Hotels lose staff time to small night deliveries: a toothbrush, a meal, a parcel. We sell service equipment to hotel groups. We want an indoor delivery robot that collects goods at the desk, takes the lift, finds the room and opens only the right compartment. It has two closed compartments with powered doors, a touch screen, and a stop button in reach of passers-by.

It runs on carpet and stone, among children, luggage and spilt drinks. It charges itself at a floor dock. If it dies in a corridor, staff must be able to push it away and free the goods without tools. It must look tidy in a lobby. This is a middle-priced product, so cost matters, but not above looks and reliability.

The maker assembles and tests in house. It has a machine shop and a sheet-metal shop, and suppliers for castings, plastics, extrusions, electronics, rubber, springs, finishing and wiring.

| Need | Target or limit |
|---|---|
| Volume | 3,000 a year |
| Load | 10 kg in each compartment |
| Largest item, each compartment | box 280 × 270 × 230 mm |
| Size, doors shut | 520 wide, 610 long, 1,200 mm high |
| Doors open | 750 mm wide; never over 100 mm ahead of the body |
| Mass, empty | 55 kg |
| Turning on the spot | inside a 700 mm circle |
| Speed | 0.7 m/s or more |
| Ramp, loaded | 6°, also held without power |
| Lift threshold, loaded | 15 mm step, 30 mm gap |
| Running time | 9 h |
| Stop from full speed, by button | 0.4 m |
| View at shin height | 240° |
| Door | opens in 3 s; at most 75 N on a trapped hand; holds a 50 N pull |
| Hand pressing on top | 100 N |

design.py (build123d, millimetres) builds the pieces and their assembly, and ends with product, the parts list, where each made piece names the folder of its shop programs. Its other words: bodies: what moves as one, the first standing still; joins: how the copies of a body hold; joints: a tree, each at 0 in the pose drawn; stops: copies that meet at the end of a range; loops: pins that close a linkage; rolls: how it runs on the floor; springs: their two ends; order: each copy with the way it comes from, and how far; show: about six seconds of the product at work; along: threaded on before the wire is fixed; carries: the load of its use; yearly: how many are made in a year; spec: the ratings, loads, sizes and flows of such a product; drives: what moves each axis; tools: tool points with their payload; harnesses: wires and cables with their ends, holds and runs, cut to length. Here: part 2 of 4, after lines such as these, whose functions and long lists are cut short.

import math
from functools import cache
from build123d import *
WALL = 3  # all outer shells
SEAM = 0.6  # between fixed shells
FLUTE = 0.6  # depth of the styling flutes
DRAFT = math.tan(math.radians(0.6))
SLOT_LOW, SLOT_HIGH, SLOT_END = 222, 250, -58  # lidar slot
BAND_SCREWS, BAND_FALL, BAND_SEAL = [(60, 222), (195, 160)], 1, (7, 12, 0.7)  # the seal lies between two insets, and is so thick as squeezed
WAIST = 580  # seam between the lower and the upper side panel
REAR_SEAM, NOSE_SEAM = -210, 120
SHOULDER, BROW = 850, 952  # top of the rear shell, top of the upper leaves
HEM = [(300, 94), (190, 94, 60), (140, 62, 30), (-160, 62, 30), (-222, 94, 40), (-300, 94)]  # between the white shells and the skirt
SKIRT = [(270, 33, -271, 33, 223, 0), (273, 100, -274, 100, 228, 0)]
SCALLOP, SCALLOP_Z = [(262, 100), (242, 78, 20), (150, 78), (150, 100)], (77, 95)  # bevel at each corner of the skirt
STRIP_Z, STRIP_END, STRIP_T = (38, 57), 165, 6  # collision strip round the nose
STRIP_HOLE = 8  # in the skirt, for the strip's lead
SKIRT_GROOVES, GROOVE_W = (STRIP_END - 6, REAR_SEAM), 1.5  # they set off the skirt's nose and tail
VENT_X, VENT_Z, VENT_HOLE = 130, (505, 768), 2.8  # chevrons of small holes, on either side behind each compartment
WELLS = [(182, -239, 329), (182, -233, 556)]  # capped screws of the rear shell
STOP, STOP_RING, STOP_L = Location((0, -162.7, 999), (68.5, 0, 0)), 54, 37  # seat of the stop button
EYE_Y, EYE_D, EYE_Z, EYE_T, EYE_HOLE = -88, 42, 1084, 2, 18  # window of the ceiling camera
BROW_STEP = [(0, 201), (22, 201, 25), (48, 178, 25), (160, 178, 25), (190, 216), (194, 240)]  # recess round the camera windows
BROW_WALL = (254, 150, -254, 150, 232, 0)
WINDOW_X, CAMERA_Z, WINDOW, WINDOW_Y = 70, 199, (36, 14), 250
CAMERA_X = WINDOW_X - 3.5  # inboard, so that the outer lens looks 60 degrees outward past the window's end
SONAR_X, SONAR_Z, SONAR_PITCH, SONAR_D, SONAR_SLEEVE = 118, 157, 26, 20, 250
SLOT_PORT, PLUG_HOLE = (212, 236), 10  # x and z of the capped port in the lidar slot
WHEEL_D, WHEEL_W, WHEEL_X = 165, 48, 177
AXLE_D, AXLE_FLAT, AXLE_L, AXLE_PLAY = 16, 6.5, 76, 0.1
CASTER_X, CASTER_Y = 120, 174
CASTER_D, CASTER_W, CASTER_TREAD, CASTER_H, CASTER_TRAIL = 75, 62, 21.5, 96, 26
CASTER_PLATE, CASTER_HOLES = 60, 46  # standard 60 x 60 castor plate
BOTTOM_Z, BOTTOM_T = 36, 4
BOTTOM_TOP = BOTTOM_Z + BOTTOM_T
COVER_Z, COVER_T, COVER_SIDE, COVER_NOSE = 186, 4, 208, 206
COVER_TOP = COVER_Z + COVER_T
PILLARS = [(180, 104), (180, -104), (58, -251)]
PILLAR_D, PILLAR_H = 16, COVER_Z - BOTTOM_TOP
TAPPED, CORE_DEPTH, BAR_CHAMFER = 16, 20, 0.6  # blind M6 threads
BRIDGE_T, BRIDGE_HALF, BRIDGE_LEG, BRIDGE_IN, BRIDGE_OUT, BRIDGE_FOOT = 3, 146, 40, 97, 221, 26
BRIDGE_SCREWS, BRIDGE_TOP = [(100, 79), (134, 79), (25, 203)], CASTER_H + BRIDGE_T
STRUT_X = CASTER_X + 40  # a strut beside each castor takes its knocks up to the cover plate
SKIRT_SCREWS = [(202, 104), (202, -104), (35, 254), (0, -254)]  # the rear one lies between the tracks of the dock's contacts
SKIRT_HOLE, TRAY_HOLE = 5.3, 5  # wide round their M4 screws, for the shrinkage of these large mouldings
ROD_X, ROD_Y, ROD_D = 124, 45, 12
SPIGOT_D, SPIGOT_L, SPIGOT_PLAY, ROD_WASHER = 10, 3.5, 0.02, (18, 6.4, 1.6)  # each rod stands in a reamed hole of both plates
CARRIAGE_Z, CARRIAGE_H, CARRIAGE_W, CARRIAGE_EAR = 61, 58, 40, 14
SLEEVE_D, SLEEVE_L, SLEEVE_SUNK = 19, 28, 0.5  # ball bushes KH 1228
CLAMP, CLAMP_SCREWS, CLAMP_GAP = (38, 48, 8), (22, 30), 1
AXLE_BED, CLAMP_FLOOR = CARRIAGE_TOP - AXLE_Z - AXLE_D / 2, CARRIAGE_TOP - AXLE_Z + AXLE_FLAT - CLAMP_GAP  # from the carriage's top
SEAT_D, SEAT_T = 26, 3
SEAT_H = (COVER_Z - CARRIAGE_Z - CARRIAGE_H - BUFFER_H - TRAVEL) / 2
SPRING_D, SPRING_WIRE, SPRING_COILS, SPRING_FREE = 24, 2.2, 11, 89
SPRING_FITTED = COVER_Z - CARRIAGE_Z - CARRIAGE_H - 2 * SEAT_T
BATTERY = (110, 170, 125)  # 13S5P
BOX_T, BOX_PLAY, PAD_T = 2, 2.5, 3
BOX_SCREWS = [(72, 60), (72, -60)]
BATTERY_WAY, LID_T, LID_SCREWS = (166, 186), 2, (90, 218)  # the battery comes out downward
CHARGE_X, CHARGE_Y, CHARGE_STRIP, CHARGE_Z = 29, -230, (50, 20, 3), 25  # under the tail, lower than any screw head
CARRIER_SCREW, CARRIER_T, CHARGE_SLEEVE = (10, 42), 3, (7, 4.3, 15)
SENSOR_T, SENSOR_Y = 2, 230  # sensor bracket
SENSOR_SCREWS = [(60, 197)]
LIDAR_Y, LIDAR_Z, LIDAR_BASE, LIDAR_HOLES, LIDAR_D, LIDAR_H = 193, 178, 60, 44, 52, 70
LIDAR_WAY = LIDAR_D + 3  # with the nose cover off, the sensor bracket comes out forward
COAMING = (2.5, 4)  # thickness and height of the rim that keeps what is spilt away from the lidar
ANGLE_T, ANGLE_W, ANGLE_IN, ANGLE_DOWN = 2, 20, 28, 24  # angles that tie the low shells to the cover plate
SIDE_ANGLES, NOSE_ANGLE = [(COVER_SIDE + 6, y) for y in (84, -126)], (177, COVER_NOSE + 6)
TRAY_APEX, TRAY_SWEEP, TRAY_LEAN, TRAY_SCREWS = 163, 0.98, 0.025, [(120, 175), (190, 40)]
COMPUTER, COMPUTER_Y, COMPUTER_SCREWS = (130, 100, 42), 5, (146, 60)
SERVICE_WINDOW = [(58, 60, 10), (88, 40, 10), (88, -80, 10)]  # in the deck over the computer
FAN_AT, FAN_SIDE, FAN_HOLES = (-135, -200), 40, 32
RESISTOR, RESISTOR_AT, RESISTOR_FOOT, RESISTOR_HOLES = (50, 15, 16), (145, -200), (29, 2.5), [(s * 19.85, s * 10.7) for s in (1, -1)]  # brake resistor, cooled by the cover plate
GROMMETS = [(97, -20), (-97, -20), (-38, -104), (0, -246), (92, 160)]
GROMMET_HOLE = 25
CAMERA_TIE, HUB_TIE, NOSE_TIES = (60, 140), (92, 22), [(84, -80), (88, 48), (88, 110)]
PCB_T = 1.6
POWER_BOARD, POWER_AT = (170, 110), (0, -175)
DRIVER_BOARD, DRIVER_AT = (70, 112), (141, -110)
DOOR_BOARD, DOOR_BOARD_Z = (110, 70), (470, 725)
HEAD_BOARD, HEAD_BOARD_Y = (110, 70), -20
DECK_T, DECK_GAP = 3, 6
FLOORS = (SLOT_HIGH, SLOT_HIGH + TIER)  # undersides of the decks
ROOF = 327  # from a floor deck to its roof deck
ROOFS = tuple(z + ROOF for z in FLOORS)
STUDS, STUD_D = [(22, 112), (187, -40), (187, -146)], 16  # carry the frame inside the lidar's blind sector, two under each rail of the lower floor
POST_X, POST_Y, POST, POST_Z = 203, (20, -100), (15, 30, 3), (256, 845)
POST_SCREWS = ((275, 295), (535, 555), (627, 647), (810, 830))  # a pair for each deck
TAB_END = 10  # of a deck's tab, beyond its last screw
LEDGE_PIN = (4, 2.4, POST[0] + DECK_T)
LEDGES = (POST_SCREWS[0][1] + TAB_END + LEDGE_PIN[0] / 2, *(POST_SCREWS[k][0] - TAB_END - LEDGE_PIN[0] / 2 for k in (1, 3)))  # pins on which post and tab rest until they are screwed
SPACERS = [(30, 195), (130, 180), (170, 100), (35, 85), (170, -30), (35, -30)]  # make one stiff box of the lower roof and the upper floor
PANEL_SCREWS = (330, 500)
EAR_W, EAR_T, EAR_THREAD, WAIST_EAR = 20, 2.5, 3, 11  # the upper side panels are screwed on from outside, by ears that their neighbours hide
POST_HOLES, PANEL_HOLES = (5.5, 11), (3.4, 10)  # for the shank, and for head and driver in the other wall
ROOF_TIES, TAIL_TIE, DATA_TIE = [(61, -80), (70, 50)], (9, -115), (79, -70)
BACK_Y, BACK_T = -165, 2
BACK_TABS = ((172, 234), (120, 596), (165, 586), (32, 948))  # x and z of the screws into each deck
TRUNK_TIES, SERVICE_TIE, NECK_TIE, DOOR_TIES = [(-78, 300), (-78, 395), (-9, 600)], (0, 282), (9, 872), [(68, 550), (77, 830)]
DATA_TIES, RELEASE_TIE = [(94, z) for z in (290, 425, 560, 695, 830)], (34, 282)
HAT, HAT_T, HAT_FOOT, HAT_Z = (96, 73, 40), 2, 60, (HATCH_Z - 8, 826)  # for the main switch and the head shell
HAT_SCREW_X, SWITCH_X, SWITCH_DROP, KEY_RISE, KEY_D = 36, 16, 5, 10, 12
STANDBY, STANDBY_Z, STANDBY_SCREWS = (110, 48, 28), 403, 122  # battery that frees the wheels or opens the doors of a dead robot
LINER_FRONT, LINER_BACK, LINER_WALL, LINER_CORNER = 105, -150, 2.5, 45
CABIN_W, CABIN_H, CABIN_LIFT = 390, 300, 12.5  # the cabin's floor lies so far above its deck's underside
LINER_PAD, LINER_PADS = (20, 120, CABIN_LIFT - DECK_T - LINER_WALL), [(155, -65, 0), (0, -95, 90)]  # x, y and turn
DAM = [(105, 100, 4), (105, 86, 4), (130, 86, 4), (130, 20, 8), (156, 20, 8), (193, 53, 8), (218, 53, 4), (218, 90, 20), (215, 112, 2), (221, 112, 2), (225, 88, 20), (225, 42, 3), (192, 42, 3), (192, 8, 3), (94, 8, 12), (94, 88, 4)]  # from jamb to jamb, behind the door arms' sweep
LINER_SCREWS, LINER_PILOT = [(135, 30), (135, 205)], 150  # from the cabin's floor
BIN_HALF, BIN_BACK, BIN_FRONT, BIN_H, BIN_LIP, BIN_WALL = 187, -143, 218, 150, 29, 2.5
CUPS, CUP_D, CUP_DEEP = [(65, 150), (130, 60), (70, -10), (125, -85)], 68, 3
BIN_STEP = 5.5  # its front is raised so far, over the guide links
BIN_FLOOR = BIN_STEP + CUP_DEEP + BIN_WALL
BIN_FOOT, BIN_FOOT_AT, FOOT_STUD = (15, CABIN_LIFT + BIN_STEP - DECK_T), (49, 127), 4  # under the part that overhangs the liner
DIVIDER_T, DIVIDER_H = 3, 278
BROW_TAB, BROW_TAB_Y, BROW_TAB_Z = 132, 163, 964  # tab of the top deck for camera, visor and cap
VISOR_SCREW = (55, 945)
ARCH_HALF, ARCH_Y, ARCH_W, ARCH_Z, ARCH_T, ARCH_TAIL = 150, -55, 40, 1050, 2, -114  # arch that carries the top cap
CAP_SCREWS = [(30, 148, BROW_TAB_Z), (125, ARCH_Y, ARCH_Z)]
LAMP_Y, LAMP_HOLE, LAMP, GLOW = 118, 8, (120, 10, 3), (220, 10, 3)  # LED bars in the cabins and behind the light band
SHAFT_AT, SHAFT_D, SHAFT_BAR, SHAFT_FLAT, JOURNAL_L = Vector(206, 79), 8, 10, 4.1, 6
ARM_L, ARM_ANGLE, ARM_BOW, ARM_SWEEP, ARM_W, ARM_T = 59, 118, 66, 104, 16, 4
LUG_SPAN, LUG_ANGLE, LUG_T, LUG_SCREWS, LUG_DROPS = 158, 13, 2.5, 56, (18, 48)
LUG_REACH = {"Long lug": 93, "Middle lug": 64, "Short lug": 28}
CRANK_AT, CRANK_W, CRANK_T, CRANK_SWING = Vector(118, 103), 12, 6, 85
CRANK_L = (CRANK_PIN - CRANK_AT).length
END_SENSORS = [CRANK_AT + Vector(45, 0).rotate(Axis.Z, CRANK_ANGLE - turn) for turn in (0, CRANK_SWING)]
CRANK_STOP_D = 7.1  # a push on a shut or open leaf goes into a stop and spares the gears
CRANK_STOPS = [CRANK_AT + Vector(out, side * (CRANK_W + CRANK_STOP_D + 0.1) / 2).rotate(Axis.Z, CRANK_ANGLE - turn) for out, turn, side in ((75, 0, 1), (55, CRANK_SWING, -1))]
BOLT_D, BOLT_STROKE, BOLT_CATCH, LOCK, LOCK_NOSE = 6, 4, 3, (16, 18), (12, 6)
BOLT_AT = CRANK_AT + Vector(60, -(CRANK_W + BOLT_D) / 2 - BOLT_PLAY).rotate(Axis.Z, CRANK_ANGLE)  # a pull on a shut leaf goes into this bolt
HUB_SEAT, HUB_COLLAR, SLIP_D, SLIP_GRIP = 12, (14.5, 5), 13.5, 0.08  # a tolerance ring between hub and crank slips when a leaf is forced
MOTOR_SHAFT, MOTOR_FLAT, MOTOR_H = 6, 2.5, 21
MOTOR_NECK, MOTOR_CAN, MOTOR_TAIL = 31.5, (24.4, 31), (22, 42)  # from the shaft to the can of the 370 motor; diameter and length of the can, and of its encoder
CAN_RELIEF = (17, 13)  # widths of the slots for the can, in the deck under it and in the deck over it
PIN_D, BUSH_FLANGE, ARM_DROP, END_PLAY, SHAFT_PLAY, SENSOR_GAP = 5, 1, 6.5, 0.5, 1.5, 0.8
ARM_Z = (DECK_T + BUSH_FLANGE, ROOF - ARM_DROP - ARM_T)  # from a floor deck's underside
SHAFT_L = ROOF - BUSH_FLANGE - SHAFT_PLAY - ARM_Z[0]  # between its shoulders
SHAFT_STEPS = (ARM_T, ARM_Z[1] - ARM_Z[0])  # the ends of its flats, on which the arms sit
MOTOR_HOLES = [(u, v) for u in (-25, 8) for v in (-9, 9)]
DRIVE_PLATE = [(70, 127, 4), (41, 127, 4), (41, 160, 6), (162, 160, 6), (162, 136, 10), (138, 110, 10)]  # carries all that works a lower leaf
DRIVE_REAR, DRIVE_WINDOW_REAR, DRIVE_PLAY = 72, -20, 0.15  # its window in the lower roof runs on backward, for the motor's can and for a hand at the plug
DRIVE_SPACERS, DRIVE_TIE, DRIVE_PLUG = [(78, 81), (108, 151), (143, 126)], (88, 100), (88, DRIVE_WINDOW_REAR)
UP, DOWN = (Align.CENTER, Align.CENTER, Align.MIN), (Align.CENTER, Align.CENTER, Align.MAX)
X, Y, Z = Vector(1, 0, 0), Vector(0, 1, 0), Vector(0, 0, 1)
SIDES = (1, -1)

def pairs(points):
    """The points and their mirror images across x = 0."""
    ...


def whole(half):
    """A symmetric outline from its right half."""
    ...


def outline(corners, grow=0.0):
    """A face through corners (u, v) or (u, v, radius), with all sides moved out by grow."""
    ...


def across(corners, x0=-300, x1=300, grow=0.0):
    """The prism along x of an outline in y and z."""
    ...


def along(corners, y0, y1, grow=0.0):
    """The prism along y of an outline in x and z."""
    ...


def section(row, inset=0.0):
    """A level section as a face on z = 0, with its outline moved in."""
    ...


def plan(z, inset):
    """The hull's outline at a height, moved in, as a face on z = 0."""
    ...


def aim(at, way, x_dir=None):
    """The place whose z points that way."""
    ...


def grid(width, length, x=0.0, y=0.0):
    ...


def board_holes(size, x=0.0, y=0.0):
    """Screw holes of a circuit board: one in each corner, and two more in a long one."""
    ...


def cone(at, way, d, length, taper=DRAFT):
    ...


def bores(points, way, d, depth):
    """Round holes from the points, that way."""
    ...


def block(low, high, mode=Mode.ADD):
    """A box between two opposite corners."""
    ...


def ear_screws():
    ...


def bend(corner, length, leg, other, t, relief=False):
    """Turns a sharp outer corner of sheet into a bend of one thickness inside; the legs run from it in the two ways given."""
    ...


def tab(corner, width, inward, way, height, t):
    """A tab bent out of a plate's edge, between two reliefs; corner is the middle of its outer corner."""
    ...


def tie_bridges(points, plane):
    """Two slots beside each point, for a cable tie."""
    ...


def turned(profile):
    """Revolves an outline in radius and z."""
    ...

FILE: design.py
def tray_moulding():
    """What drips from the doorways runs off its edges, down the nose and the side panels; a coaming keeps it from the lidar."""
    floor, way = SLOT_LOW - WALL, whole([(LIDAR_WAY / 2, LIDAR_Y - LIDAR_WAY / 2, LIDAR_D / 2), (LIDAR_WAY / 2, 290)])

    def blind_sector(back):
        """The wedge behind the lidar; its wall leans back."""
        wedge = outline([(0, TRAY_APEX, 20), (-300, TRAY_APEX - 300 * TRAY_SWEEP), (300, TRAY_APEX - 300 * TRAY_SWEEP)], -back)
        return Solid.extrude(Pos(0, 0, floor) * wedge, Vector(0, -TRAY_LEAN, 1) * (SLOT_HIGH - 0.5 - floor))

    with BuildPart() as tray:
        extrude(Pos(0, 0, floor) * plan(floor, WALL + 1.5), amount=SLOT_HIGH - 0.5 - floor)
        add(Solid.make_box(600, 600, 50, Plane((-300, -300, SLOT_LOW))) - blind_sector(0), mode=Mode.SUBTRACT)
        split(bisect_by=Plane.XZ.offset(20 - SLOT_END), keep=Keep.BOTTOM)
        add(Solid.extrude(Pos(0, 0, floor) * plan(floor, 0), Z * WALL).split(Plane.XZ.offset(-NOSE_SEAM - SEAM), Keep.BOTTOM))
        extrude(Pos(0, 0, SLOT_LOW) * outline(way, COAMING[0]), amount=COAMING[1], taper=2)
        add(Solid.make_box(2 * BROW_STEP[-2][0], 120, 10, Plane((-BROW_STEP[-2][0], 180, floor - 2))) - Solid.extrude(Pos(0, 0, floor - 5) * section(BROW_WALL), Z * 20), mode=Mode.SUBTRACT)
        add(blind_sector(WALL), mode=Mode.SUBTRACT)
        extrude(Pos(0, 0, floor) * outline(way), amount=WALL + COAMING[1], taper=-1, mode=Mode.SUBTRACT)
        bores([(x, y, floor) for x, y in angle_screws() if y > 0], Z, PLUG_HOLE, WALL)  # the driver's way
        for x, y in pairs(TRAY_SCREWS):
            add(cone((x, y, COVER_TOP), Z, 14, floor + 1 - COVER_TOP, 2 * DRAFT))
            add(cone((x, y, COVER_TOP + 2.5), Z, 10, SLOT_LOW - COVER_TOP, 2 * DRAFT), mode=Mode.SUBTRACT)
            bores([(x, y, COVER_TOP)], Z, TRAY_HOLE, 3)
    return tray.part


def slot_port():
    x, z = SLOT_PORT
    return Plane((x, TRAY_APEX - TRAY_SWEEP * x - TRAY_LEAN * (z - SLOT_LOW + WALL), z), z_dir=(TRAY_SWEEP, 1, TRAY_LEAN))


def make_slot_tray():
    with BuildPart() as tray:
        add(tray_moulding())
        bores([slot_port().offset(1).origin], -slot_port().z_dir, PLUG_HOLE, WALL + 2)
    return tray.part


def skirt_row(z):
    return [a + (b - a) * (z - SKIRT[0][1]) / (SKIRT[1][1] - SKIRT[0][1]) for a, b in zip(*SKIRT)]


def skirt_body(inset, low=SKIRT[0][1], high=SKIRT[1][1]):
    return Solid.make_loft([Pos(0, 0, z) * section(skirt_row(z), inset).outer_wire() for z in (low, high)], ruled=True)


def skirt_moulding():
    low = SKIRT[0][1]
    with BuildPart() as skirt:
        add(skirt_body(0) & across([*HEM, (-300, 0), (300, 0)], grow=-SEAM / 2))
        add(skirt_body(WALL, BOTTOM_Z), mode=Mode.SUBTRACT)
        bevel = Solid.make_loft([Pos(0, 0, z) * section(skirt_row(z), inset).outer_wire() for z, inset in zip(SCALLOP_Z, (0.2, 1.8))], ruled=True)
        grooves = [(Solid.make_box(600, GROOVE_W, SCALLOP_Z[0], Plane((-300, y - GROOVE_W / 2, 0))) & across([*HEM, (-300, 0), (300, 0)], grow=-1)) - skirt_body(FLUTE) for y in SKIRT_GROOVES]
        add([across([(s * y, *rest) for y, *rest in SCALLOP]) - bevel for s in SIDES] + grooves, mode=Mode.SUBTRACT)
        with BuildSketch(Plane.XY.offset(low)):  # the floor is open but for a rim and seven lugs
            add(section(SKIRT[0], WALL + 2))
            for x, y in pairs(SKIRT_SCREWS):
                outward = X * math.copysign(1, x) if abs(x) > abs(y) else Y * math.copysign(1, y)
                with Locations(Vector(x, y) + outward * 15):
                    SlotCenterToCenter(30, 18, rotation=90 * abs(outward.Y), mode=Mode.SUBTRACT)
            with Locations(*pairs(SKIRT_SCREWS)):
                Circle(SKIRT_HOLE / 2)
        extrude(amount=BOTTOM_Z - low, mode=Mode.SUBTRACT)
    return skirt.part


def strip_port():
    z = sum(STRIP_Z) / 2
    return Vector(0, skirt_row(z)[0], z)


def make_skirt():
    with BuildPart() as skirt:
        add(skirt_moulding())
        bores([strip_port() + Y], -Y, STRIP_HOLE, 2 * WALL)
    return skirt.part


def make_stop_ring():
    with BuildPart() as label:
        Cylinder(STOP_RING / 2, 1, align=UP)
        Hole(11.2)
    return label.part


# ---------------------------------------------------------------- cabins; their own z = 0 is the cabin's floor
def cabin_room(grow):
    """The floor is level; the sides and the ceiling close in toward the back, for draft."""
    back = LINER_BACK - grow
    lean = DRAFT * (LINER_FRONT - back)
    ends = [Plane.XZ.offset(-y) * outline(whole([(CABIN_W / 2 - less, 0), (CABIN_W / 2 - less, CABIN_H - 2 * less)]), grow) for y, less in ((LINER_FRONT, 0), (back, lean))]
    with BuildPart() as room:
        loft(ends, ruled=True)
        fillet([e for e in room.edges() if abs(e.center().Y - back) < 0.1 and abs(e.center().X) > 100], LINER_CORNER + grow)
        fillet([e for e in room.edges() if e.center().Y < LINER_FRONT - 1 and abs(e.center().Z - CABIN_H / 2) > 100], 4 + grow)
    return room.part


def make_liner():
    """Slides in and out through the doorway, and so lays open the computer, the side panels' screws and the door drives."""
    back = LINER_BACK - LINER_WALL
    with BuildPart() as liner:
        add(cabin_room(LINER_WALL))
        add([cone((x, BACK_Y, z), Y, 8.4, back + 1 - BACK_Y, 3 * DRAFT) for x, z in pairs(LINER_SCREWS)])
        add(cone((0, BACK_Y - 4, LINER_PILOT), Y + Z * DRAFT, 11, back + 5 - BACK_Y, 3 * DRAFT))
        add(cabin_room(0), mode=Mode.SUBTRACT)
        add(cone((0, BACK_Y - 4 + LINER_WALL, LINER_PILOT), Y, 6, 20, 3 * DRAFT), mode=Mode.SUBTRACT)
        add([cone((x, BACK_Y, z), Y, 3.5, back - BACK_Y, -2 * DRAFT) for x, z in pairs(LINER_SCREWS)], mode=Mode.SUBTRACT)
        with BuildSketch(Plane.XZ.offset(-LINER_BACK - 1)):  # vents
            with Locations(*pairs([(VENT_X - 12 * k, CABIN_H - 50) for k in range(4)])):
                SlotOverall(36, 5, rotation=90)
        extrude(amount=LINER_WALL + 2, mode=Mode.SUBTRACT)
    return liner.part


def make_bin():
    corners = whole([(0, BIN_FRONT + 6, 330), (128, BIN_FRONT - 16, 70), (158, LINER_FRONT - 2, 5), (BIN_HALF, LINER_FRONT - 2, 8), (BIN_HALF, 40, 6), (BIN_HALF - 6, 32, 6), (BIN_HALF - 6, -32, 6), (BIN_HALF, -40, 6), (BIN_HALF, BIN_BACK, 42)])
    floor, cups = BIN_FLOOR, [(x, y, BIN_STEP * (y > LINER_FRONT)) for x, y in pairs(CUPS)]

    def tub(inset, low):
        return Solid.make_loft([Pos(0, 0, z) * outline(corners, 2 * DRAFT * z - inset).outer_wire() for z in (low, BIN_H + 10)], ruled=True)

    with BuildPart() as tray:
        add(tub(0, 0) & across([(-200, -1), (-200, BIN_H), (70, BIN_H, 20), (88, BIN_LIP, 8), (300, BIN_LIP), (300, BIN_STEP), (LINER_FRONT - 12, BIN_STEP), (LINER_FRONT - 18, -1)]))
        loft([Pos(0, 0, z) * outline(corners, -1.6 - DRAFT * z) for z in (0, floor - BIN_WALL)], ruled=True, mode=Mode.SUBTRACT)  # it stands on a rim
        add([cone(at, Z, CUP_D + 4, floor - 1 - at[2], 0.1) for at in cups])
        add(tub(BIN_WALL, floor), mode=Mode.SUBTRACT)
        add([cone((x, y, z + BIN_WALL), Z, CUP_D, floor - 1 - z, 0.1) for x, y, z in cups], mode=Mode.SUBTRACT)
        for s in SIDES:  # the divider stands between two ribs
            gap = DIVIDER_T / 2 + 0.15
            add(along([(s * gap, floor - 1), (s * (gap + 0.2), floor + 14), (s * (gap + 1.7), floor + 14), (s * (gap + 2.5), floor - 1)], BIN_BACK + 6, BIN_FRONT - 8))
    return tray.part


def make_spill_dam():
    """Carries the liner's front edge, covers the slots over the door motors, and leaves what is spilt in the doorway one way off the deck: out over its front edge."""
    with BuildPart() as dam:
        extrude(outline(whole(DAM)), amount=LINER_PAD[2])
    return dam.part


def make_divider():
    with BuildPart() as divider:
        extrude(outline([(BIN_BACK + 3, 0, 2), (BIN_FRONT - 3, 0, 2), (BIN_FRONT - 3, 30, 20), (BIN_FRONT - 18, DIVIDER_H - 90, 60), (BIN_FRONT - 70, DIVIDER_H, 30), (BIN_BACK + 3, DIVIDER_H, 20)]), amount=DIVIDER_T)
    return divider.part


# ---------------------------------------------------------------- chassis
def caster_places():
    return grid(2 * CASTER_X, 2 * CASTER_Y)


def make_bottom_plate():
    quarter = [(72, 262, 10), (72, 125), (212, 125, 12), (212, 88, 5), (147, 88, 5), (147, CLAMP[1] / 2 + 3, 4), (WHEEL_X - AXLE_L - 3, CLAMP[1] / 2 + 3, 5)]
    with BuildPart() as plate:
        with BuildSketch():
            add(outline(whole([*quarter, *((x, -y, *r) for x, y, *r in reversed(quarter))])))
            RectangleRounded(*BATTERY_WAY, 10, mode=Mode.SUBTRACT)
            for points, d in (
                (caster_places(), 150),
                (pairs(PILLARS), 6.6),
                (RODS, SPIGOT_D),
                ([(x, s * y) for x, y in pairs(BRIDGE_SCREWS) for s in SIDES], 5.5),
                (pairs(SKIRT_SCREWS) + grid(*LID_SCREWS), 4),
                (pairs([(CHARGE_X, CHARGE_Y)]), 15),
                (pairs([(CARRIER_SCREW[0], CHARGE_Y + CARRIER_SCREW[1])]), 4),
            ):
                with Locations(*points):
                    Circle(d / 2, mode=Mode.SUBTRACT)
        extrude(amount=BOTTOM_T)
    return plate.part


def make_battery_lid():
    quarter = [(LID_SCREWS[0] / 2 + 15, LID_SCREWS[1] / 2 + 8, 8), (BATTERY_WAY[0] / 2 + 7, BATTERY_WAY[1] / 2 + 4, 8)]
    with BuildPart() as lid:
        extrude(outline(whole([*quarter, *((x, -y, r) for x, y, r in reversed(quarter))])), amount=LID_T)
        bores([(x, y, 0) for x, y in grid(*LID_SCREWS)], Z, 4.5, LID_T)
    return lid.part


def strut_places():
    return grid(2 * STRUT_X, 2 * CASTER_Y)


def make_caster_bridge():
    t, top, toe = BRIDGE_T, BRIDGE_TOP - BOTTOM_TOP, BATTERY_WAY[0] / 2 + 3
    with BuildPart() as bridge:
        extrude(Pos(0, 0, top - t) * outline(whole([(BRIDGE_HALF, BRIDGE_IN), (BRIDGE_HALF, BRIDGE_IN + 28, 10), (STRUT_X + 10, CASTER_Y - 14, 10), (STRUT_X + 10, CASTER_Y + 33, 12), (BRIDGE_LEG, CASTER_Y + 33, 4), (BRIDGE_LEG, BRIDGE_OUT)])), amount=t)
        add(along(whole([(BRIDGE_HALF, top), (BRIDGE_HALF, 0), (toe, 0), (toe, 4 * t, t)]), BRIDGE_IN, BRIDGE_IN + t))
        for s in SIDES:
            block((s * toe, BRIDGE_IN - BRIDGE_FOOT, 0), (s * BRIDGE_HALF, BRIDGE_IN, t))
            bend((s * (toe + BRIDGE_HALF) / 2, BRIDGE_IN + t, 0), BRIDGE_HALF - toe, -Y, Z, t)
        block((-BRIDGE_LEG, BRIDGE_OUT - t, 0), (BRIDGE_LEG, BRIDGE_OUT, top))
        block((-BRIDGE_LEG, BRIDGE_OUT - BRIDGE_FOOT, 0), (BRIDGE_LEG, BRIDGE_OUT, t))
        bend((0, BRIDGE_IN, top), 2 * BRIDGE_HALF, Y, -Z, t)
        bend((0, BRIDGE_OUT, top), 2 * BRIDGE_LEG, -Y, -Z, t)
        bend((0, BRIDGE_OUT, 0), 2 * BRIDGE_LEG, -Y, Z, t)
        bores([(x, y, 0) for x, y in pairs(BRIDGE_SCREWS)], Z, 6.4, t)
        bores([(x, y, top) for x, y in pairs(grid(CASTER_HOLES, CASTER_HOLES, CASTER_X, CASTER_Y))], -Z, 6.4, t)
        bores([(x, y, top) for x, y in pairs(SENSOR_SCREWS)], -Z, 5.4, t)
        bores(pairs([(STRUT_X, CASTER_Y, top)]), -Z, 6.6, t)
    return bridge.part


def base_board_holes():
    return board_holes(POWER_BOARD, *POWER_AT) + pairs(board_holes(DRIVER_BOARD, *DRIVER_AT))


def angle_screws():
    return pairs([*((x - ANGLE_IN, y) for x, y in SIDE_ANGLES), (NOSE_ANGLE[0], NOSE_ANGLE[1] - ANGLE_IN)])


def make_cover_plate():
    with BuildPart() as plate:
        with BuildSketch():
            add(outline(whole([(54, 152, 8), (54, COVER_NOSE, 5), (188, COVER_NOSE, 8), (COVER_SIDE, 160, 30), (COVER_SIDE, -175, 40), (160, -238, 60), (70, -264, 80)])))
            for points, d in (
                (pairs(PILLARS + STUDS) + strut_places(), 6.6),
                (RODS, SPIGOT_D),
                (pairs(BOX_SCREWS + TRAY_SCREWS) + angle_screws() + grid(*COMPUTER_SCREWS, 0, COMPUTER_Y), 4),
                (base_board_holes(), 4.2),
                (grid(FAN_HOLES, FAN_HOLES, *FAN_AT) + [(RESISTOR_AT[0] + x, RESISTOR_AT[1] + y) for x, y in RESISTOR_HOLES], 3),
                ([FAN_AT], FAN_SIDE - 2.6),
                (GROMMETS, GROMMET_HOLE),
            ):
                with Locations(*points):
                    Circle(d / 2, mode=Mode.SUBTRACT)
        extrude(amount=COVER_T)
        tie_bridges(pairs([CAMERA_TIE, HUB_TIE]) + NOSE_TIES, Plane.XY)
    return plate.part


def tapped_bar(d, length, spigots=False):
    with BuildPart() as bar:
        Cylinder((SPIGOT_D - SPIGOT_PLAY if spigots else d) / 2, length, align=UP)
        chamfer(bar.edges().filter_by(GeomType.CIRCLE), BAR_CHAMFER)
        if spigots:
            with Locations((0, 0, SPIGOT_L)):
                Cylinder(d / 2, length - 2 * SPIGOT_L, align=UP)
        for end, way in ((0, Z), (length, -Z)):
            bores([(0, 0, end)], way, 6, TAPPED)
            bores([(0, 0, end)], way, 5, CORE_DEPTH)
    return bar.part


def make_pillar():
    return tapped_bar(PILLAR_D, PILLAR_H)


def make_strut():
    return tapped_bar(PILLAR_D, COVER_Z - BRIDGE_TOP)


def make_guide_rod():
    return tapped_bar(ROD_D, PILLAR_H + 2 * SPIGOT_L, spigots=True)


def make_frame_stud():
    return tapped_bar(STUD_D, FLOORS[0] - COVER_TOP)


def carriage_outline():
    half = [(CARRIAGE_EAR, ROD_Y + CARRIAGE_EAR, 10), (CARRIAGE_EAR, 34, 10), (CARRIAGE_W / 2, 26, 6)]
    return whole([*half, *((x, -y, r) for x, y, r in reversed(half))])


def make_carriage():
    """Its own z points down: axle and clamp go in from below, so that a wheel is changed with the chassis left whole."""
    groove, channel = (AXLE_D + AXLE_PLAY) / 2, CLAMP[1] / 2 + CLAMP_GAP
    with BuildPart() as carriage:
        extrude(outline(carriage_outline()), amount=CARRIAGE_H)
        block((-CARRIAGE_W, -channel, CLAMP_FLOOR), (CARRIAGE_W, channel, CARRIAGE_H), Mode.SUBTRACT)
        add(across([(groove, CARRIAGE_H), (groove, AXLE_BED, AXLE_D / 2), (-groove, AXLE_BED, AXLE_D / 2), (-groove, CARRIAGE_H)]), mode=Mode.SUBTRACT)
        bores([(0, s * ROD_Y, 0) for s in SIDES], Z, SLEEVE_D, CARRIAGE_H)
        chamfer([e for e in carriage.edges().filter_by(GeomType.CIRCLE) if e.is_closed], 0.5)
        bores([(x, y, CLAMP_FLOOR) for x, y in grid(*CLAMP_SCREWS)], -Z, 6, TAPPED)
        bores([(x, y, CLAMP_FLOOR) for x, y in grid(*CLAMP_SCREWS)], -Z, 5, CORE_DEPTH)
    return carriage.part


def make_axle_clamp():
    """Lies between the two shoulders of the axle's flat, and so sets the track."""
    with BuildPart() as clamp:
        with BuildSketch():
            RectangleRounded(*CLAMP[:2], 5)
            with GridLocations(*CLAMP_SCREWS, 2, 2):
                Circle(3.2, mode=Mode.SUBTRACT)
        extrude(amount=CLAMP[2])
    return clamp.part


def make_spring_seat():
    bore, neck = ROD_D / 2 + 0.2, SPRING_D / 2 - SPRING_WIRE - 0.7
    with BuildPart() as seat:
        turned([(bore + DRAFT * SEAT_H, 0), (SEAT_D / 2, 0), (SEAT_D / 2, SEAT_T), (neck, SEAT_T), (neck - DRAFT * SEAT_H, SEAT_H), (bore, SEAT_H)])
    return seat.part


def tube(outer, inner, length):
    with BuildPart() as sleeve:
        Cylinder(outer / 2, length, align=UP)
        Hole(inner / 2)
    return sleeve.part


def make_spring():
    return tube(SPRING_D, SPRING_D - 2 * SPRING_WIRE, SPRING_FITTED)


def make_battery_cradle():
    """One of two; hangs from z = 0, the cover plate's underside."""
    t, half, end = BOX_T, BATTERY[0] / 2 + BOX_PLAY + BOX_T, BATTERY[1] / 2 + BOX_PLAY + BOX_T
    low, side = -BATTERY[2] - PAD_T - t, BATTERY[1] / 2 - 10
    with BuildPart() as cradle:
        block((10, -side, low), (half, side, low + t))
        block((10, -end, low), (40, end, low + t))
        block((half - t, -side, low), (half, side, 0))
        block((half, -side, -t), (BOX_SCREWS[0][0] + 8, side, 0))
        bend((half, 0, low), 2 * side, -X, Z, t)
        bend((half - t, 0, 0), 2 * side, X, -Z, t)
        for s in SIDES:
            block((10, s * (end - t), low), (40, s * end, low + 30))
            bend((25, s * end, low), 30, Y * -s, Z, t)
        bores([(x, y, 0) for x, y in BOX_SCREWS], -Z, 4.5, t)
        bores([(x, s * y, 0) for x, y in grid(*COMPUTER_SCREWS, 0, COMPUTER_Y)[:2] for s in SIDES], -Z, 5.5, t)  # room for the tips of the computer's screws
        add(across([(45, -30, 12), (45, low + 30, 12), (-45, low + 30, 12), (-45, -30, 12)]), mode=Mode.SUBTRACT)
    return cradle.part


def make_charge_carrier():
    """Insulates the charging strips; hangs from z = 0, the bottom plate's underside. Each strip is clamped to a brass sleeve in a post."""
    face = CHARGE_Z + CHARGE_STRIP[2] - BOTTOM_Z
    bar = whole([(58, -13, 4), (58, 13, 4)])
    with BuildPart() as carrier:
        loft([Pos(0, 0, z) * outline(bar, 2 * DRAFT * z) for z in (face - 1, 0)], ruled=True)
        loft([Pos(0, 0, z) * outline(whole([(20, 11), (20, 50, 5)]), 2 * DRAFT * z) for z in (-CARRIER_T, 0)], ruled=True)
        loft([Pos(0, 0, z) * outline(bar, 2 * DRAFT * z - 2.5) for z in (face + 2.5, 0)], ruled=True, mode=Mode.SUBTRACT)
        for s in SIDES:
            with BuildSketch(Plane.XY.offset(face)):
                with Locations((s * CHARGE_X, 0)):
                    RectangleRounded(CHARGE_STRIP[0] + 0.4, CHARGE_STRIP[1] + 0.4, 3)
            extrude(amount=-1, mode=Mode.SUBTRACT)
            add(cone((s * CHARGE_X, 0, face), Z, 11.6, CHARGE_SLEEVE[2], -DRAFT))
            add(cone((s * CHARGE_X, 0, face), Z, CHARGE_SLEEVE[0] + 0.2, CHARGE_SLEEVE[2]), mode=Mode.SUBTRACT)
        add([cone(at, -Z, 4.6, CARRIER_T, -DRAFT) for at in pairs([(*CARRIER_SCREW, 0)])], mode=Mode.SUBTRACT)
    return carrier.part


def make_charge_strip():
    with BuildPart() as strip:
        with BuildSketch():
            RectangleRounded(*CHARGE_STRIP[:2], 3)
        extrude(amount=CHARGE_STRIP[2])
        with Locations(Rot(X=180)):
            CounterSinkHole(2.25, 4.5, counter_sink_angle=90)
    return strip.part


def make_sensor_bracket():
    t, low, back = SENSOR_T, BRIDGE_TOP, SENSOR_Y - SENSOR_T
    shelf, foot = LIDAR_BASE / 2 + 3, SENSOR_SCREWS[0][0] + 12
    with BuildPart() as bracket:
        add(along(whole([(shelf, LIDAR_Z), (shelf, LIDAR_Z - 10, 1.5), (shelf + 4, LIDAR_Z - 10, 1.5), (shelf + 4, CAMERA_Z + 12, 3), (CAMERA_X + 28, CAMERA_Z + 12, 3), (CAMERA_X + 28, SONAR_Z + 14, 5), (SONAR_X + 30, SONAR_Z + 14, 3), (SONAR_X + 30, SONAR_Z - 14, 3), (foot, low + 20, 5), (foot, low)]), back, SENSOR_Y))
        block((-shelf, LIDAR_Y - LIDAR_BASE / 2, LIDAR_Z - t), (shelf, SENSOR_Y, LIDAR_Z))
        block((-foot, SENSOR_SCREWS[0][1] - 9, low), (foot, SENSOR_Y, low + t))
        bend((0, SENSOR_Y, LIDAR_Z), 2 * shelf, -Y, -Z, t)
        bend((0, SENSOR_Y, low), 2 * foot, -Y, Z, t)
        bores([(x, y, low) for x, y in pairs(SENSOR_SCREWS)], Z, 4.5, t)
        bores([(x, y, LIDAR_Z) for x, y in grid(LIDAR_HOLES, LIDAR_HOLES, 0, LIDAR_Y)], -Z, 3.4, t)
        bores(pairs([(LIDAR_HOLES / 2, LIDAR_Y + LIDAR_HOLES / 2, low)]), Z, 10, t)  # the driver's way
        bores(pairs([(x + s * 19, back, z) for x, z in ((CAMERA_X, CAMERA_Z), (SONAR_X, SONAR_Z)) for s in SIDES]), Y, 3.4, t)
        with BuildSketch(Plane.XZ.offset(-SENSOR_Y)):
            with Locations(*pairs([(CAMERA_X, CAMERA_Z), (SONAR_X, SONAR_Z)])):
                RectangleRounded(20, 13, 3)
            with Locations((0, low + 32)):
                RectangleRounded(50, 28, 8)
        extrude(amount=t, mode=Mode.SUBTRACT)
    return bracket.part


def make_shell_angle():
    """Its outer corner lies on the y axis; the foot runs to -x and the leg down."""
    with BuildPart() as angle:
        extrude(Pos(0, 0, -ANGLE_T) * outline([(0, -ANGLE_W / 2), (0, ANGLE_W / 2), (-ANGLE_IN - 8, ANGLE_W / 2, 3), (-ANGLE_IN - 8, -ANGLE_W / 2, 3)]), amount=ANGLE_T)
        add(across(whole([(ANGLE_W / 2, 0), (ANGLE_W / 2, -ANGLE_DOWN - 8, 3)]), -ANGLE_T, 0))
        bend((0, 0, 0), ANGLE_W, -X, -Z, ANGLE_T)
        bores([(-ANGLE_IN, 0, 0)], -Z, 4.5, ANGLE_T)
        bores([(0, 0, -ANGLE_DOWN)], -X, 3.9, ANGLE_T)
    return angle.part


# ---------------------------------------------------------------- frame
def make_post():
    """Its own x = 0 is the face toward the cabins."""
    with BuildPart() as post:
        with BuildSketch(Plane.XY.offset(POST_Z[0])):
            with Locations((POST[0] / 2, 0)):
                Rectangle(*POST[:2])
                Rectangle(POST[0] - 2 * POST[2], POST[1] - 2 * POST[2], mode=Mode.SUBTRACT)
        extrude(amount=POST_Z[1] - POST_Z[0])
        bores([(0, 0, z) for pair in POST_SCREWS for z in pair], X, POST_HOLES[0], POST[0])
        bores([(POST[0], 0, z) for pair in POST_SCREWS for z in pair], -X, POST_HOLES[1], POST[2])
        bores([(0, 0, z) for z in PANEL_SCREWS], X, PANEL_HOLES[0], POST[0])
        bores([(0, 0, z) for z in PANEL_SCREWS], X, PANEL_HOLES[1], POST[2])
        bores([(0, 0, z) for z in LEDGES], X, LEDGE_PIN[0], POST[0])
        bores([(POST[0], 0, WAIST - WAIST_EAR)], -X, EAR_THREAD, POST[2])
    return post.part

def deck(level, z, rises, trim=None):
    """The plate that all four decks begin with: it follows the hull, and has tabs for posts and back frame and the seats of the door shafts' bushes."""
    way, edge = (Z, z) if rises else (-Z, z + DECK_T)
    back_x, back_z = BACK_TABS[level]
    with BuildPart() as plate:
        with BuildSketch(Plane.XY.offset(z)):
            add(plan(z + DECK_T, DECK_GAP))
            add(outline(whole(trim or [(300, 300), (300, BACK_Y + 40), (195, BACK_Y + 40), (195, BACK_Y + 9, 5), (back_x + 12, BACK_Y + 9), (back_x + 12, BACK_Y), (back_x - 12, BACK_Y), (back_x - 12, BACK_Y + 9)])), mode=Mode.INTERSECT)
            with Locations(*pairs([tuple(SHAFT_AT)])):
                Circle(SHAFT_D / 2 + 1, mode=Mode.SUBTRACT)
        extrude(amount=DECK_T)
        for s in SIDES:
            for y in POST_Y if not trim else ():
                tab((s * POST_X, y, edge), POST[1], X * -s, way, max(abs(h - edge) for h in POST_SCREWS[level]) + TAB_END, DECK_T)
                bores([(s * POST_X, y, h) for h in POST_SCREWS[level]], X * -s, 6.4, DECK_T)
            tab((s * back_x, BACK_Y, edge + way.Z * DECK_T), 24, Y, -way, abs(back_z - edge - way.Z * DECK_T) + 7, DECK_T)
            bores([(s * back_x, BACK_Y, back_z)], Y, 5.4, DECK_T)
    return plate.part


def motor_screws():
    return pairs([(CRANK_AT.X + v, CRANK_AT.Y + u) for u, v in MOTOR_HOLES])


def door_drive_holes(z):
    bores(pairs([(CRANK_AT.X, CRANK_AT.Y, z)]), Z, HUB_COLLAR[0] + 0.8, DECK_T)
    bores(pairs([(BOLT_AT.X, BOLT_AT.Y, z)]), Z, LOCK_NOSE[0], DECK_T)
    bores([(x, y, z) for x, y in motor_screws()], Z, 3.4, DECK_T)
    bores([(x, y, z) for x, y, _ in pairs(map(tuple, END_SENSORS))], Z, 5, DECK_T)
    bores([(x, y, z) for x, y, _ in pairs(map(tuple, CRANK_STOPS))], Z, CRANK_STOP_D, DECK_T)


def can_reliefs(z, width):
    near, far = CRANK_AT.Y - MOTOR_NECK, CRANK_AT.Y - MOTOR_NECK - MOTOR_TAIL[1]
    slot = outline(whole([(width / 2, near + 1.5, 2), (width / 2, far - 1.5, 2)]))
    add([Solid.extrude(Pos(s * CRANK_AT.X, 0, z) * slot, Z * DECK_T) for s in SIDES], mode=Mode.SUBTRACT)


def drive_outline(rear, grow=0.0):
    return outline([*DRIVE_PLATE, (DRIVE_PLATE[-1][0], rear, 6), (DRIVE_PLATE[0][0], rear, 6)], grow)


def make_drive_plate():
    """Lies flush in a window of the lower roof and hangs on three spacers. It comes out downward with motor, crank, lock and sensors."""
    with BuildPart() as plate:
        extrude(drive_outline(DRIVE_REAR), amount=DECK_T)
        door_drive_holes(0)
        bores([(x, y, 0) for x, y in DRIVE_SPACERS], Z, 4.5, DECK_T)
        tie_bridges([DRIVE_TIE], Plane.XY)
    return plate.part


def floor_holes(z):
    bores(pairs([(CRANK_AT.X, CRANK_AT.Y, z)]), Z, PIN_D, DECK_T)
    bores(pairs([(*BIN_FOOT_AT, z)]), Z, 4, DECK_T)


def make_lower_floor():
    """Each side is bent up into a deep rail, which stands on two studs and carries both posts, the front one out over the lidar slot."""
    z, t, back_x = FLOORS[0], DECK_T, BACK_TABS[0][0]
    front, rear, top = POST_Y[0] + POST[1] / 2, BACK_Y + 9, POST_SCREWS[0][1] + TAB_END
    trim = [(300, 300), (300, front + 2 * t), (POST_X - 4 * t, front + 2 * t, t), (POST_X - 4 * t, front, t), (POST_X, front), (POST_X, rear), (back_x + 12, rear), (back_x + 12, BACK_Y), (back_x - 12, BACK_Y), (back_x - 12, rear)]
    with BuildPart() as floor:
        add(deck(0, z, True, trim))
        for s in SIDES:
            add(across([(front, z), (front, top, 5), (rear, top, 15), (rear, z)], s * (POST_X - t), s * POST_X))
            bend((s * POST_X, (front + rear) / 2, z), front - rear, X * -s, Z, t)
            bores([(s * POST_X, y, h) for y in POST_Y for h in POST_SCREWS[0]], X * -s, 6.4, t)
        floor_holes(FLOORS[0])
        bores([(x, y, FLOORS[0]) for x, y in pairs(STUDS)], Z, 6.6, DECK_T)
        bores([(x, y, FLOORS[0]) for x, y in angle_screws() + base_board_holes() if y > BACK_Y + 20], Z, 9, DECK_T)  # the driver's way
        extrude(Pos(0, COMPUTER_Y, FLOORS[0]) * outline(whole(SERVICE_WINDOW)), amount=DECK_T, mode=Mode.SUBTRACT)
    return floor.part


def make_lower_roof():
    with BuildPart() as roof:
        add(deck(1, ROOFS[0], False))
        window = Solid.extrude(Pos(0, 0, ROOFS[0]) * drive_outline(DRIVE_WINDOW_REAR, DRIVE_PLAY), Z * DECK_T)
        add([window, window.mirror(Plane.YZ)], mode=Mode.SUBTRACT)
        bores([(0, LAMP_Y, ROOFS[0])], Z, LAMP_HOLE, DECK_T)
        bores([(x, y, ROOFS[0]) for x, y in pairs(SPACERS)], Z, 4.5, DECK_T)
        tie_bridges(pairs(ROOF_TIES[:1]), Plane.XY.offset(ROOFS[0]))
    return roof.part


def make_upper_floor():
    with BuildPart() as floor:
        add(deck(2, FLOORS[1], True))
        floor_holes(FLOORS[1])
        bores([(x, y, FLOORS[1]) for x, y in pairs(SPACERS + DRIVE_SPACERS)], Z, CRANK_STOP_D, DECK_T)
        can_reliefs(FLOORS[1], CAN_RELIEF[1])
        bores([(x, y, FLOORS[1]) for x, y in pairs(BAND_SCREWS)], Z, 4.6, DECK_T)
    return floor.part


def make_upper_roof():
    z, t = ROOFS[1], DECK_T
    front, rear, back_x = POST_Y[0] + POST[1] / 2, -55, BACK_TABS[3][0]
    trim = [(BROW_TAB / 2, BROW_TAB_Y), (BROW_TAB / 2, BROW_TAB_Y - 9), (300, BROW_TAB_Y - 9), (300, SHAFT_AT.Y - 12), (POST_X - 9, SHAFT_AT.Y - 12, 3), (POST_X - 9, front), (POST_X, front), (POST_X, rear), (POST_X - 9, rear), (175, -100, 15), (back_x + 28, -100, 10), (back_x + 28, BACK_Y + 9, 3), (back_x + 12, BACK_Y + 9), (back_x + 12, BACK_Y), (back_x - 12, BACK_Y), (back_x - 12, BACK_Y + 9)]
    with BuildPart() as roof:
        add(deck(3, z, False, trim))
        for s in SIDES:  # cheeks down to the posts, which end under the shoulder
            add(across([(front, z + t), (front, POST_SCREWS[3][0] - TAB_END, 5), (POST_Y[1] - 15, POST_SCREWS[3][0] - TAB_END, 5), (POST_Y[1] - 15, POST_Z[1], 10), (rear, z - 20, 20), (rear, z + t)], s * (POST_X - t), s * POST_X))
            bend((s * POST_X, (front + rear) / 2, z + t), front - rear, X * -s, -Z, t)
            bores([(s * POST_X, y, h) for y in POST_Y for h in POST_SCREWS[3]], X * -s, 6.4, t)
        bores([at for at in ear_screws() if at[0] > 0 and at[2] > POST_Z[1]], -X, EAR_THREAD, 2 * (POST_X + EAR_T))
        block((-BROW_TAB / 2, BROW_TAB_Y - t, z), (BROW_TAB / 2, BROW_TAB_Y, BROW_TAB_Z))
        block((-BROW_TAB / 2, CAP_SCREWS[0][1] - 6, BROW_TAB_Z - t), (BROW_TAB / 2, BROW_TAB_Y, BROW_TAB_Z))
        bend((0, BROW_TAB_Y, z), BROW_TAB, -Y, Z, t)
        bend((0, BROW_TAB_Y, BROW_TAB_Z), BROW_TAB, -Y, -Z, t)
        bores(pairs(CAP_SCREWS[:1]), -Z, 4.6, t)
        bores([(x, y, z) for x, y, _ in pairs(CAP_SCREWS)], Z, 9, t)  # the driver's way
        for x, d in ((VISOR_SCREW[0], 4.6), (19, 3.4)):
            bores(pairs([(x, BROW_TAB_Y, VISOR_SCREW[1])]), -Y, d, t)
        add(along([(x, VISOR_SCREW[1] + rise, 3) for x, rise in ((9, 5), (9, -5), (-9, -5), (-9, 5))], BROW_TAB_Y - t, BROW_TAB_Y), mode=Mode.SUBTRACT)
        door_drive_holes(z)
        can_reliefs(z, CAN_RELIEF[0])
        bores([(0, LAMP_Y, z)], Z, LAMP_HOLE, t)
        bores([(x, y, z) for x, y in board_holes(HEAD_BOARD, 0, HEAD_BOARD_Y)], Z, 4.2, t)
        bores([(x, y, z) for x, y in arch_screws()], Z, 5.4, t)
        tie_bridges([*pairs([*ROOF_TIES, TAIL_TIE]), DATA_TIE], Plane.XY.offset(z))
    return roof.part


def door_board_holes():
    return [hole for z in DOOR_BOARD_Z for hole in board_holes(DOOR_BOARD, 0, z)]


def liner_screws():
    return [(x, floor + CABIN_LIFT + z) for floor in FLOORS for x, z in pairs(LINER_SCREWS)]


def hat_screws():
    return pairs([(HAT_FOOT, z) for z in HAT_Z])


def standby_screws():
    return pairs([(STANDBY_SCREWS / 2, STANDBY_Z)])


def make_back_frame():
    x, z = BACK_TABS[0]
    with BuildPart() as frame:
        with BuildSketch():
            add(outline(whole([(x - 20, FLOORS[0] + 8, 5), (x - 14, z - 9, 5), (194, z - 9, 8), (194, WAIST - 8, 10), (180, WAIST + 10, 10), (174, SHOULDER - 5, 20), (46, SHOULDER - 5, 15), (46, BACK_TABS[3][1] + 8, 5), (18, BACK_TABS[3][1] + 8, 5), (18, ROOFS[1], 5)])))
            for low, high in ((310, 450), (485, 545), (662, 802)):  # air windows
                with Locations(*pairs([(135, (low + high) / 2)])):
                    RectangleRounded(62, high - low, 12, mode=Mode.SUBTRACT)
            with Locations(*pairs([(ROOF_TIES[0][0] - 8, (ROOFS[0] + FLOORS[1] + DECK_T) / 2)])):  # for the lower doors' wires
                RectangleRounded(56, 30, 10, mode=Mode.SUBTRACT)
            for points, d in ((pairs(BACK_TABS), 4.5), (liner_screws(), 4.6), ([(x, z) for x, _, z in pairs(WELLS)] + hat_screws() + standby_screws(), 5.4), (door_board_holes(), 4.2), ([(0, floor + CABIN_LIFT + LINER_PILOT) for floor in FLOORS], 12)):
                with Locations(*points):
                    Circle(d / 2, mode=Mode.SUBTRACT)
        extrude(amount=BACK_T)
        tie_bridges([*TRUNK_TIES, SERVICE_TIE, RELEASE_TIE, *pairs([NECK_TIE, *DOOR_TIES]), *DATA_TIES], Plane.XY)
    return frame.part


def make_hat_bracket():
    """Its feet lie on z = 0."""
    t, (width, depth, high) = HAT_T, HAT
    with BuildPart() as hat:
        block((-width / 2, -high / 2, depth - t), (width / 2, high / 2, depth))
        for s in SIDES:
            block((s * (width / 2 - t), -high / 2, 0), (s * width / 2, high / 2, depth))
            block((s * width / 2, -high / 2, 0), (s * (HAT_FOOT + 8), high / 2, t))
            bend((s * width / 2, 0, depth), high, X * -s, -Z, t)
            bend((s * (width / 2 - t), 0, 0), high, X * s, Z, t)
        bores(pairs([(HAT_FOOT, 0, 0)]), Z, 4.5, t)
        bores(pairs([(HAT_SCREW_X, 0, depth)]), -Z, 5.4, t)
        bores([(SWITCH_X, -SWITCH_DROP, depth)], -Z, 20.1, t)  # round rocker switch
        bores([(-SWITCH_X, -SWITCH_DROP, depth)], -Z, 16.2, t)  # GX16 socket
        bores([(0, KEY_RISE, depth)], -Z, KEY_D + 0.2, t)  # 12 mm key switch
    return hat.part


def arch_screws():
    return grid(2 * ARCH_HALF + 24, ARCH_W - 18, 0, ARCH_Y)


def make_head_arch():
    t, low, front, rear = ARCH_T, ROOFS[1] + DECK_T, ARCH_Y + ARCH_W / 2, ARCH_Y - ARCH_W / 2
    with BuildPart() as arch:
        extrude(Pos(0, 0, ARCH_Z - t) * outline(whole([(ARCH_HALF, front), (ARCH_HALF, rear), (115, rear, 8), (115, ARCH_TAIL)])), amount=t)
        block((-115, ARCH_TAIL, ARCH_Z - 22), (115, ARCH_TAIL + t, ARCH_Z))
        bend((0, ARCH_TAIL, ARCH_Z), 230, Y, -Z, t)
        for s in SIDES:
            block((s * (ARCH_HALF - t), rear, low), (s * ARCH_HALF, front, ARCH_Z))
            block((s * ARCH_HALF, rear, low), (s * (ARCH_HALF + 20), front, low + t))
            bend((s * ARCH_HALF, ARCH_Y, ARCH_Z), ARCH_W, X * -s, -Z, t)
            bend((s * (ARCH_HALF - t), ARCH_Y, low), ARCH_W, X * s, Z, t)
        bores([(x, y, low) for x, y in arch_screws()], Z, 4.5, t)
        bores(pairs(CAP_SCREWS[1:]), -Z, 4.6, t)
        bores(pairs([(12, EYE_Y, ARCH_Z)]), -Z, 3.4, t)
    return arch.part


# ---------------------------------------------------------------- door linkage
def d_bore(d, flat, length):
    """A bore along z with a flat toward -x."""
    add(Solid.make_cylinder(d / 2, length).split(Plane.YZ.offset(-flat), Keep.TOP), mode=Mode.SUBTRACT)


def make_door_shaft():
    """Its own z = 0 is the lower shoulder. Two flats in one plane space the arms and turn them alike."""
    with BuildPart() as shaft:
        with Locations((0, 0, -JOURNAL_L)):
            Cylinder(SHAFT_D / 2, SHAFT_L + 2 * JOURNAL_L, align=UP)
        chamfer(shaft.edges().filter_by(GeomType.CIRCLE), BAR_CHAMFER)
        Cylinder(SHAFT_BAR / 2, SHAFT_L, align=UP)
        for end, step in zip((0, SHAFT_L), SHAFT_STEPS):
            block((-SHAFT_FLAT, -SHAFT_BAR, end), (-SHAFT_BAR, SHAFT_BAR, step), Mode.SUBTRACT)
    return shaft.part


def make_door_arm():
    """A gooseneck that reaches round the jamb when the leaf is open."""
    knee = Vector(ARM_BOW, 0).rotate(Axis.Z, ARM_SWEEP)
    with BuildPart() as arm:
        with BuildSketch() as blank:
            SlotArc(Edge.make_circle(ARM_BOW, start_angle=3, end_angle=ARM_SWEEP), ARM_W)
            SlotCenterPoint(knee / 2, knee, ARM_W)
            Circle(10)
            with Locations((ARM_L, 0)):
                Circle(7)
            fillet([v for v in blank.vertices() if abs(Vector(v).length - ARM_BOW + ARM_W / 2) < 0.01 and v.Y > ARM_L / 2], 6)
            with Locations((ARM_L, 0)):
                Circle(2, mode=Mode.SUBTRACT)
        extrude(amount=ARM_T)
        d_bore(SHAFT_BAR + 0.1, SHAFT_FLAT + 0.05, ARM_T)
    return arm.part


def lever(boss, t, bore):
    """Crank and guide link: a boss, and a bar with a tapped eye for the leaf's pin."""
    with BuildPart() as bar:
        with BuildSketch() as blank:
            Circle(boss / 2)
            SlotCenterPoint((CRANK_L / 2, 0), (CRANK_L, 0), CRANK_W)
            fillet([v for v in blank.vertices() if 0 < v.X < boss / 2], 10)
        extrude(amount=t)
        bores([(0, 0, 0)], Z, bore, t)
        bores([(CRANK_L, 0, 0)], Z, 4, t)
    return bar.part


def make_crank():
    return lever(24, CRANK_T, SLIP_D)


def make_guide_link():
    return lever(16, ARM_T, PIN_D + 2)


def hub_blank():
    r, high = HUB_COLLAR[0] / 2, CRANK_T + HUB_COLLAR[1]
    with BuildPart() as hub:
        turned([(0, 0), (HUB_SEAT / 2 - 0.4, 0), (HUB_SEAT / 2, 0.4), (HUB_SEAT / 2, CRANK_T), (r, CRANK_T), (r, high), (0, high)])
        d_bore(MOTOR_SHAFT + 0.04, MOTOR_FLAT + 0.02, high)
    return hub.part


def make_crank_hub():
    with BuildPart() as hub:
        add(hub_blank())
        bores([(0, 0, CRANK_T + HUB_COLLAR[1] / 2)], -X, 3, HUB_COLLAR[0])  # the set screw only keeps it from sliding off
    return hub.part


def lug(reach):
    """Carries a leaf on two pins. Its back is arched, to pass the jamb."""
    end, web, arch = LUG_SPAN / 2, LUG_SCREWS / 2 + 10, min(reach - 18, 32)
    with BuildPart() as plate:
        extrude(outline(whole([(web, reach), (web, reach - 2 * LUG_T - 2, 2), (end + 7, 6, 7), (end + 7, -7, 7), (end - 6, -7, 7), (end - 34, arch, 20)])), amount=LUG_T)
        add(along(whole([(web, 0), (web, LUG_DROPS[1] + 8, 4)]), reach - LUG_T, reach))
        bend((0, reach, 0), 2 * web, -Y, Z, LUG_T)
        bores(pairs([(end, 0, 0)]), Z, PIN_D + 2, LUG_T)
        bores(pairs([(LUG_SCREWS / 2, reach, drop) for drop in LUG_DROPS]), -Y, 4.8, LUG_T)
    return plate.part


def make_long_lug():
    return lug(LUG_REACH["Long lug"])


def make_middle_lug():
    return lug(LUG_REACH["Middle lug"])


def make_short_lug():
    return lug(LUG_REACH["Short lug"])


# ---------------------------------------------------------------- circuit boards
def bare_board(size):
    with BuildPart() as board:
        with BuildSketch():
            RectangleRounded(*size, 3)
            with Locations(*board_holes(size)):
                Circle(1.6, mode=Mode.SUBTRACT)
        extrude(amount=PCB_T)
    return board.part


def make_power_board():
    return bare_board(POWER_BOARD)


def make_wheel_driver():
    return bare_board(DRIVER_BOARD)


def make_door_board():
    return bare_board(DOOR_BOARD)


def make_head_board():
    return bare_board(HEAD_BOARD)


# ---------------------------------------------------------------- bought units
def pocket(at, way, size, row=X):
    """The mouth of a socket."""
    with Locations(aim(at, way, row)):
        Box(*size, align=DOWN, mode=Mode.SUBTRACT)


USB_A, USB_C, RJ45 = (13, 5.7, 12.5), (9, 3.2, 7), (11.9, 6.9, 13.5)  # mouths of the standard sockets


# The hub motor's own z points outward, from the middle of the tyre; windings and the bearings' balls are left out
def make_hub_axle():
    seat, half = ROD_X - WHEEL_X, CLAMP[0] / 2 + 0.15
    with BuildPart() as axle:
        turned([(0, 20), (8.5, 20), (8.5, -28), (AXLE_D / 2, -28), (AXLE_D / 2, 1 - AXLE_L), (AXLE_D / 2 - 1, -AXLE_L), (0, -AXLE_L)])
        block((AXLE_FLAT, -10, seat - half), (10, 10, seat + half), Mode.SUBTRACT)  # the flat ends in a shoulder at each edge of the clamp
    return axle.part


def make_hub_stator():
    with BuildPart() as stator:
        turned([(8.5, -10), (14, -10), (14, -2), (34, -2), (34, -12), (52, -12), (52, 12), (34, 12), (34, 2), (14, 2), (14, 9), (8.5, 9)])
        with PolarLocations(47, 27):
            Box(12, 3, 24, mode=Mode.SUBTRACT)
    return stator.part


def make_hub_encoder():
    return tube(64, 46, 4)


def make_hub_brake():
    return tube(67, 46, 15)  # coil, springs and pressure plate; the lining is on the cover


def make_hub_magnets():
    return tube(112, 105.2, 24)


def make_hub_shell():
    with BuildPart() as shell:
        turned([(0, 24), (50, 24, 6), (62, 20), (62, -19), (56, -19), (56, 17), (22, 20), (22, 10), (17.5, 10), (17.5, 20), (15, 20), (15, 21), (0, 21)])
    return shell.part


def make_hub_cover():
    with BuildPart() as cover:
        turned([(9.5, -24), (40, -24), (62, -22), (62, -19), (33, -20), (33, -17.3), (22, -17.3), (22, -12), (17.5, -12), (17.5, -22), (15, -22), (15, -22.6), (9.5, -22.6)])
        with Locations((0, 0, -22)):
            with PolarLocations(57, 6):
                Cylinder(3, 2, align=DOWN)
    return cover.part


def make_tyre():
    r, half = WHEEL_D / 2, WHEEL_W / 2
    tread = [corner for z in (-9, 0, 9) for corner in ((r, z - 1.2), (r - 2, z - 1.2), (r - 2, z + 1.2), (r, z + 1.2))]
    with BuildPart() as tyre:
        turned([(62, -19), (65, -half), (r, -half, 8), *tread, (r, half, 8), (65, half), (62, 20)])
    return tyre.part


# The castor's own z = 0 is the top of its plate, and it trails to +x
def make_caster_mount():
    with BuildPart() as mount:
        with BuildSketch():
            RectangleRounded(CASTER_PLATE, CASTER_PLATE, 4)
            with GridLocations(CASTER_HOLES, CASTER_HOLES, 2, 2):
                Circle(3, mode=Mode.SUBTRACT)
        extrude(amount=-2)
        Cylinder(21.6, 9, align=DOWN)  # ball race
        Cylinder(5, 42, align=DOWN)
    return mount.part


CASTER_AXLE = Location((CASTER_TRAIL, 0, CASTER_D / 2 - CASTER_H), (90, 0, 0))


def make_caster_hood():
    gap = CASTER_W - 2 * CASTER_TREAD
    with BuildPart() as hood:
        with BuildSketch(Plane(CASTER_AXLE)):
            Circle(CASTER_D / 2 + 3)
            Rectangle(3 * CASTER_D, 3 * CASTER_D, rotation=-20, align=(Align.CENTER, Align.MAX), mode=Mode.SUBTRACT)
        extrude(amount=CASTER_W / 2 - 3, both=True)
        fillet(hood.edges().filter_by(GeomType.CIRCLE), 1.5)
        with Locations((0, 0, -9.1)):
            Cylinder(gap / 2 + 1.5, CASTER_D / 2, align=DOWN)
        with Locations(CASTER_AXLE):
            Cylinder(CASTER_D * 0.3, gap)
            with Locations(*[(0, 0, s * (CASTER_W + gap) / 4) for s in SIDES]):
                Cylinder(CASTER_D / 2 + 1, CASTER_TREAD, mode=Mode.SUBTRACT)
            Cylinder(4.05, CASTER_W, mode=Mode.SUBTRACT)
        bores([(0, 0, 0)], -Z, 10.1, 42.1)
    return hood.part


def make_caster_wheels():
    inner, outer = CASTER_W / 2 - CASTER_TREAD + 0.3, CASTER_W / 2
    half = [(4, inner), (CASTER_D / 2, inner, 4), (CASTER_D / 2, outer, 4), (27, outer), (27, outer - 1.5), (9, outer - 1.5), (9, outer), (0, outer)]
    with BuildPart() as wheels:
        turned([*half, *((r, -z, *rest) for r, z, *rest in reversed(half))])
    return wheels.part


MOTOR_SOCKET, SENSOR_L, SENSOR_TIP = (-MOTOR_NECK - MOTOR_TAIL[1], 0, -MOTOR_H / 2), 15, ARM_Z[1] + CRANK_T + SENSOR_GAP - ROOF - DECK_T
SENSOR_TOP = SENSOR_TIP + SENSOR_L
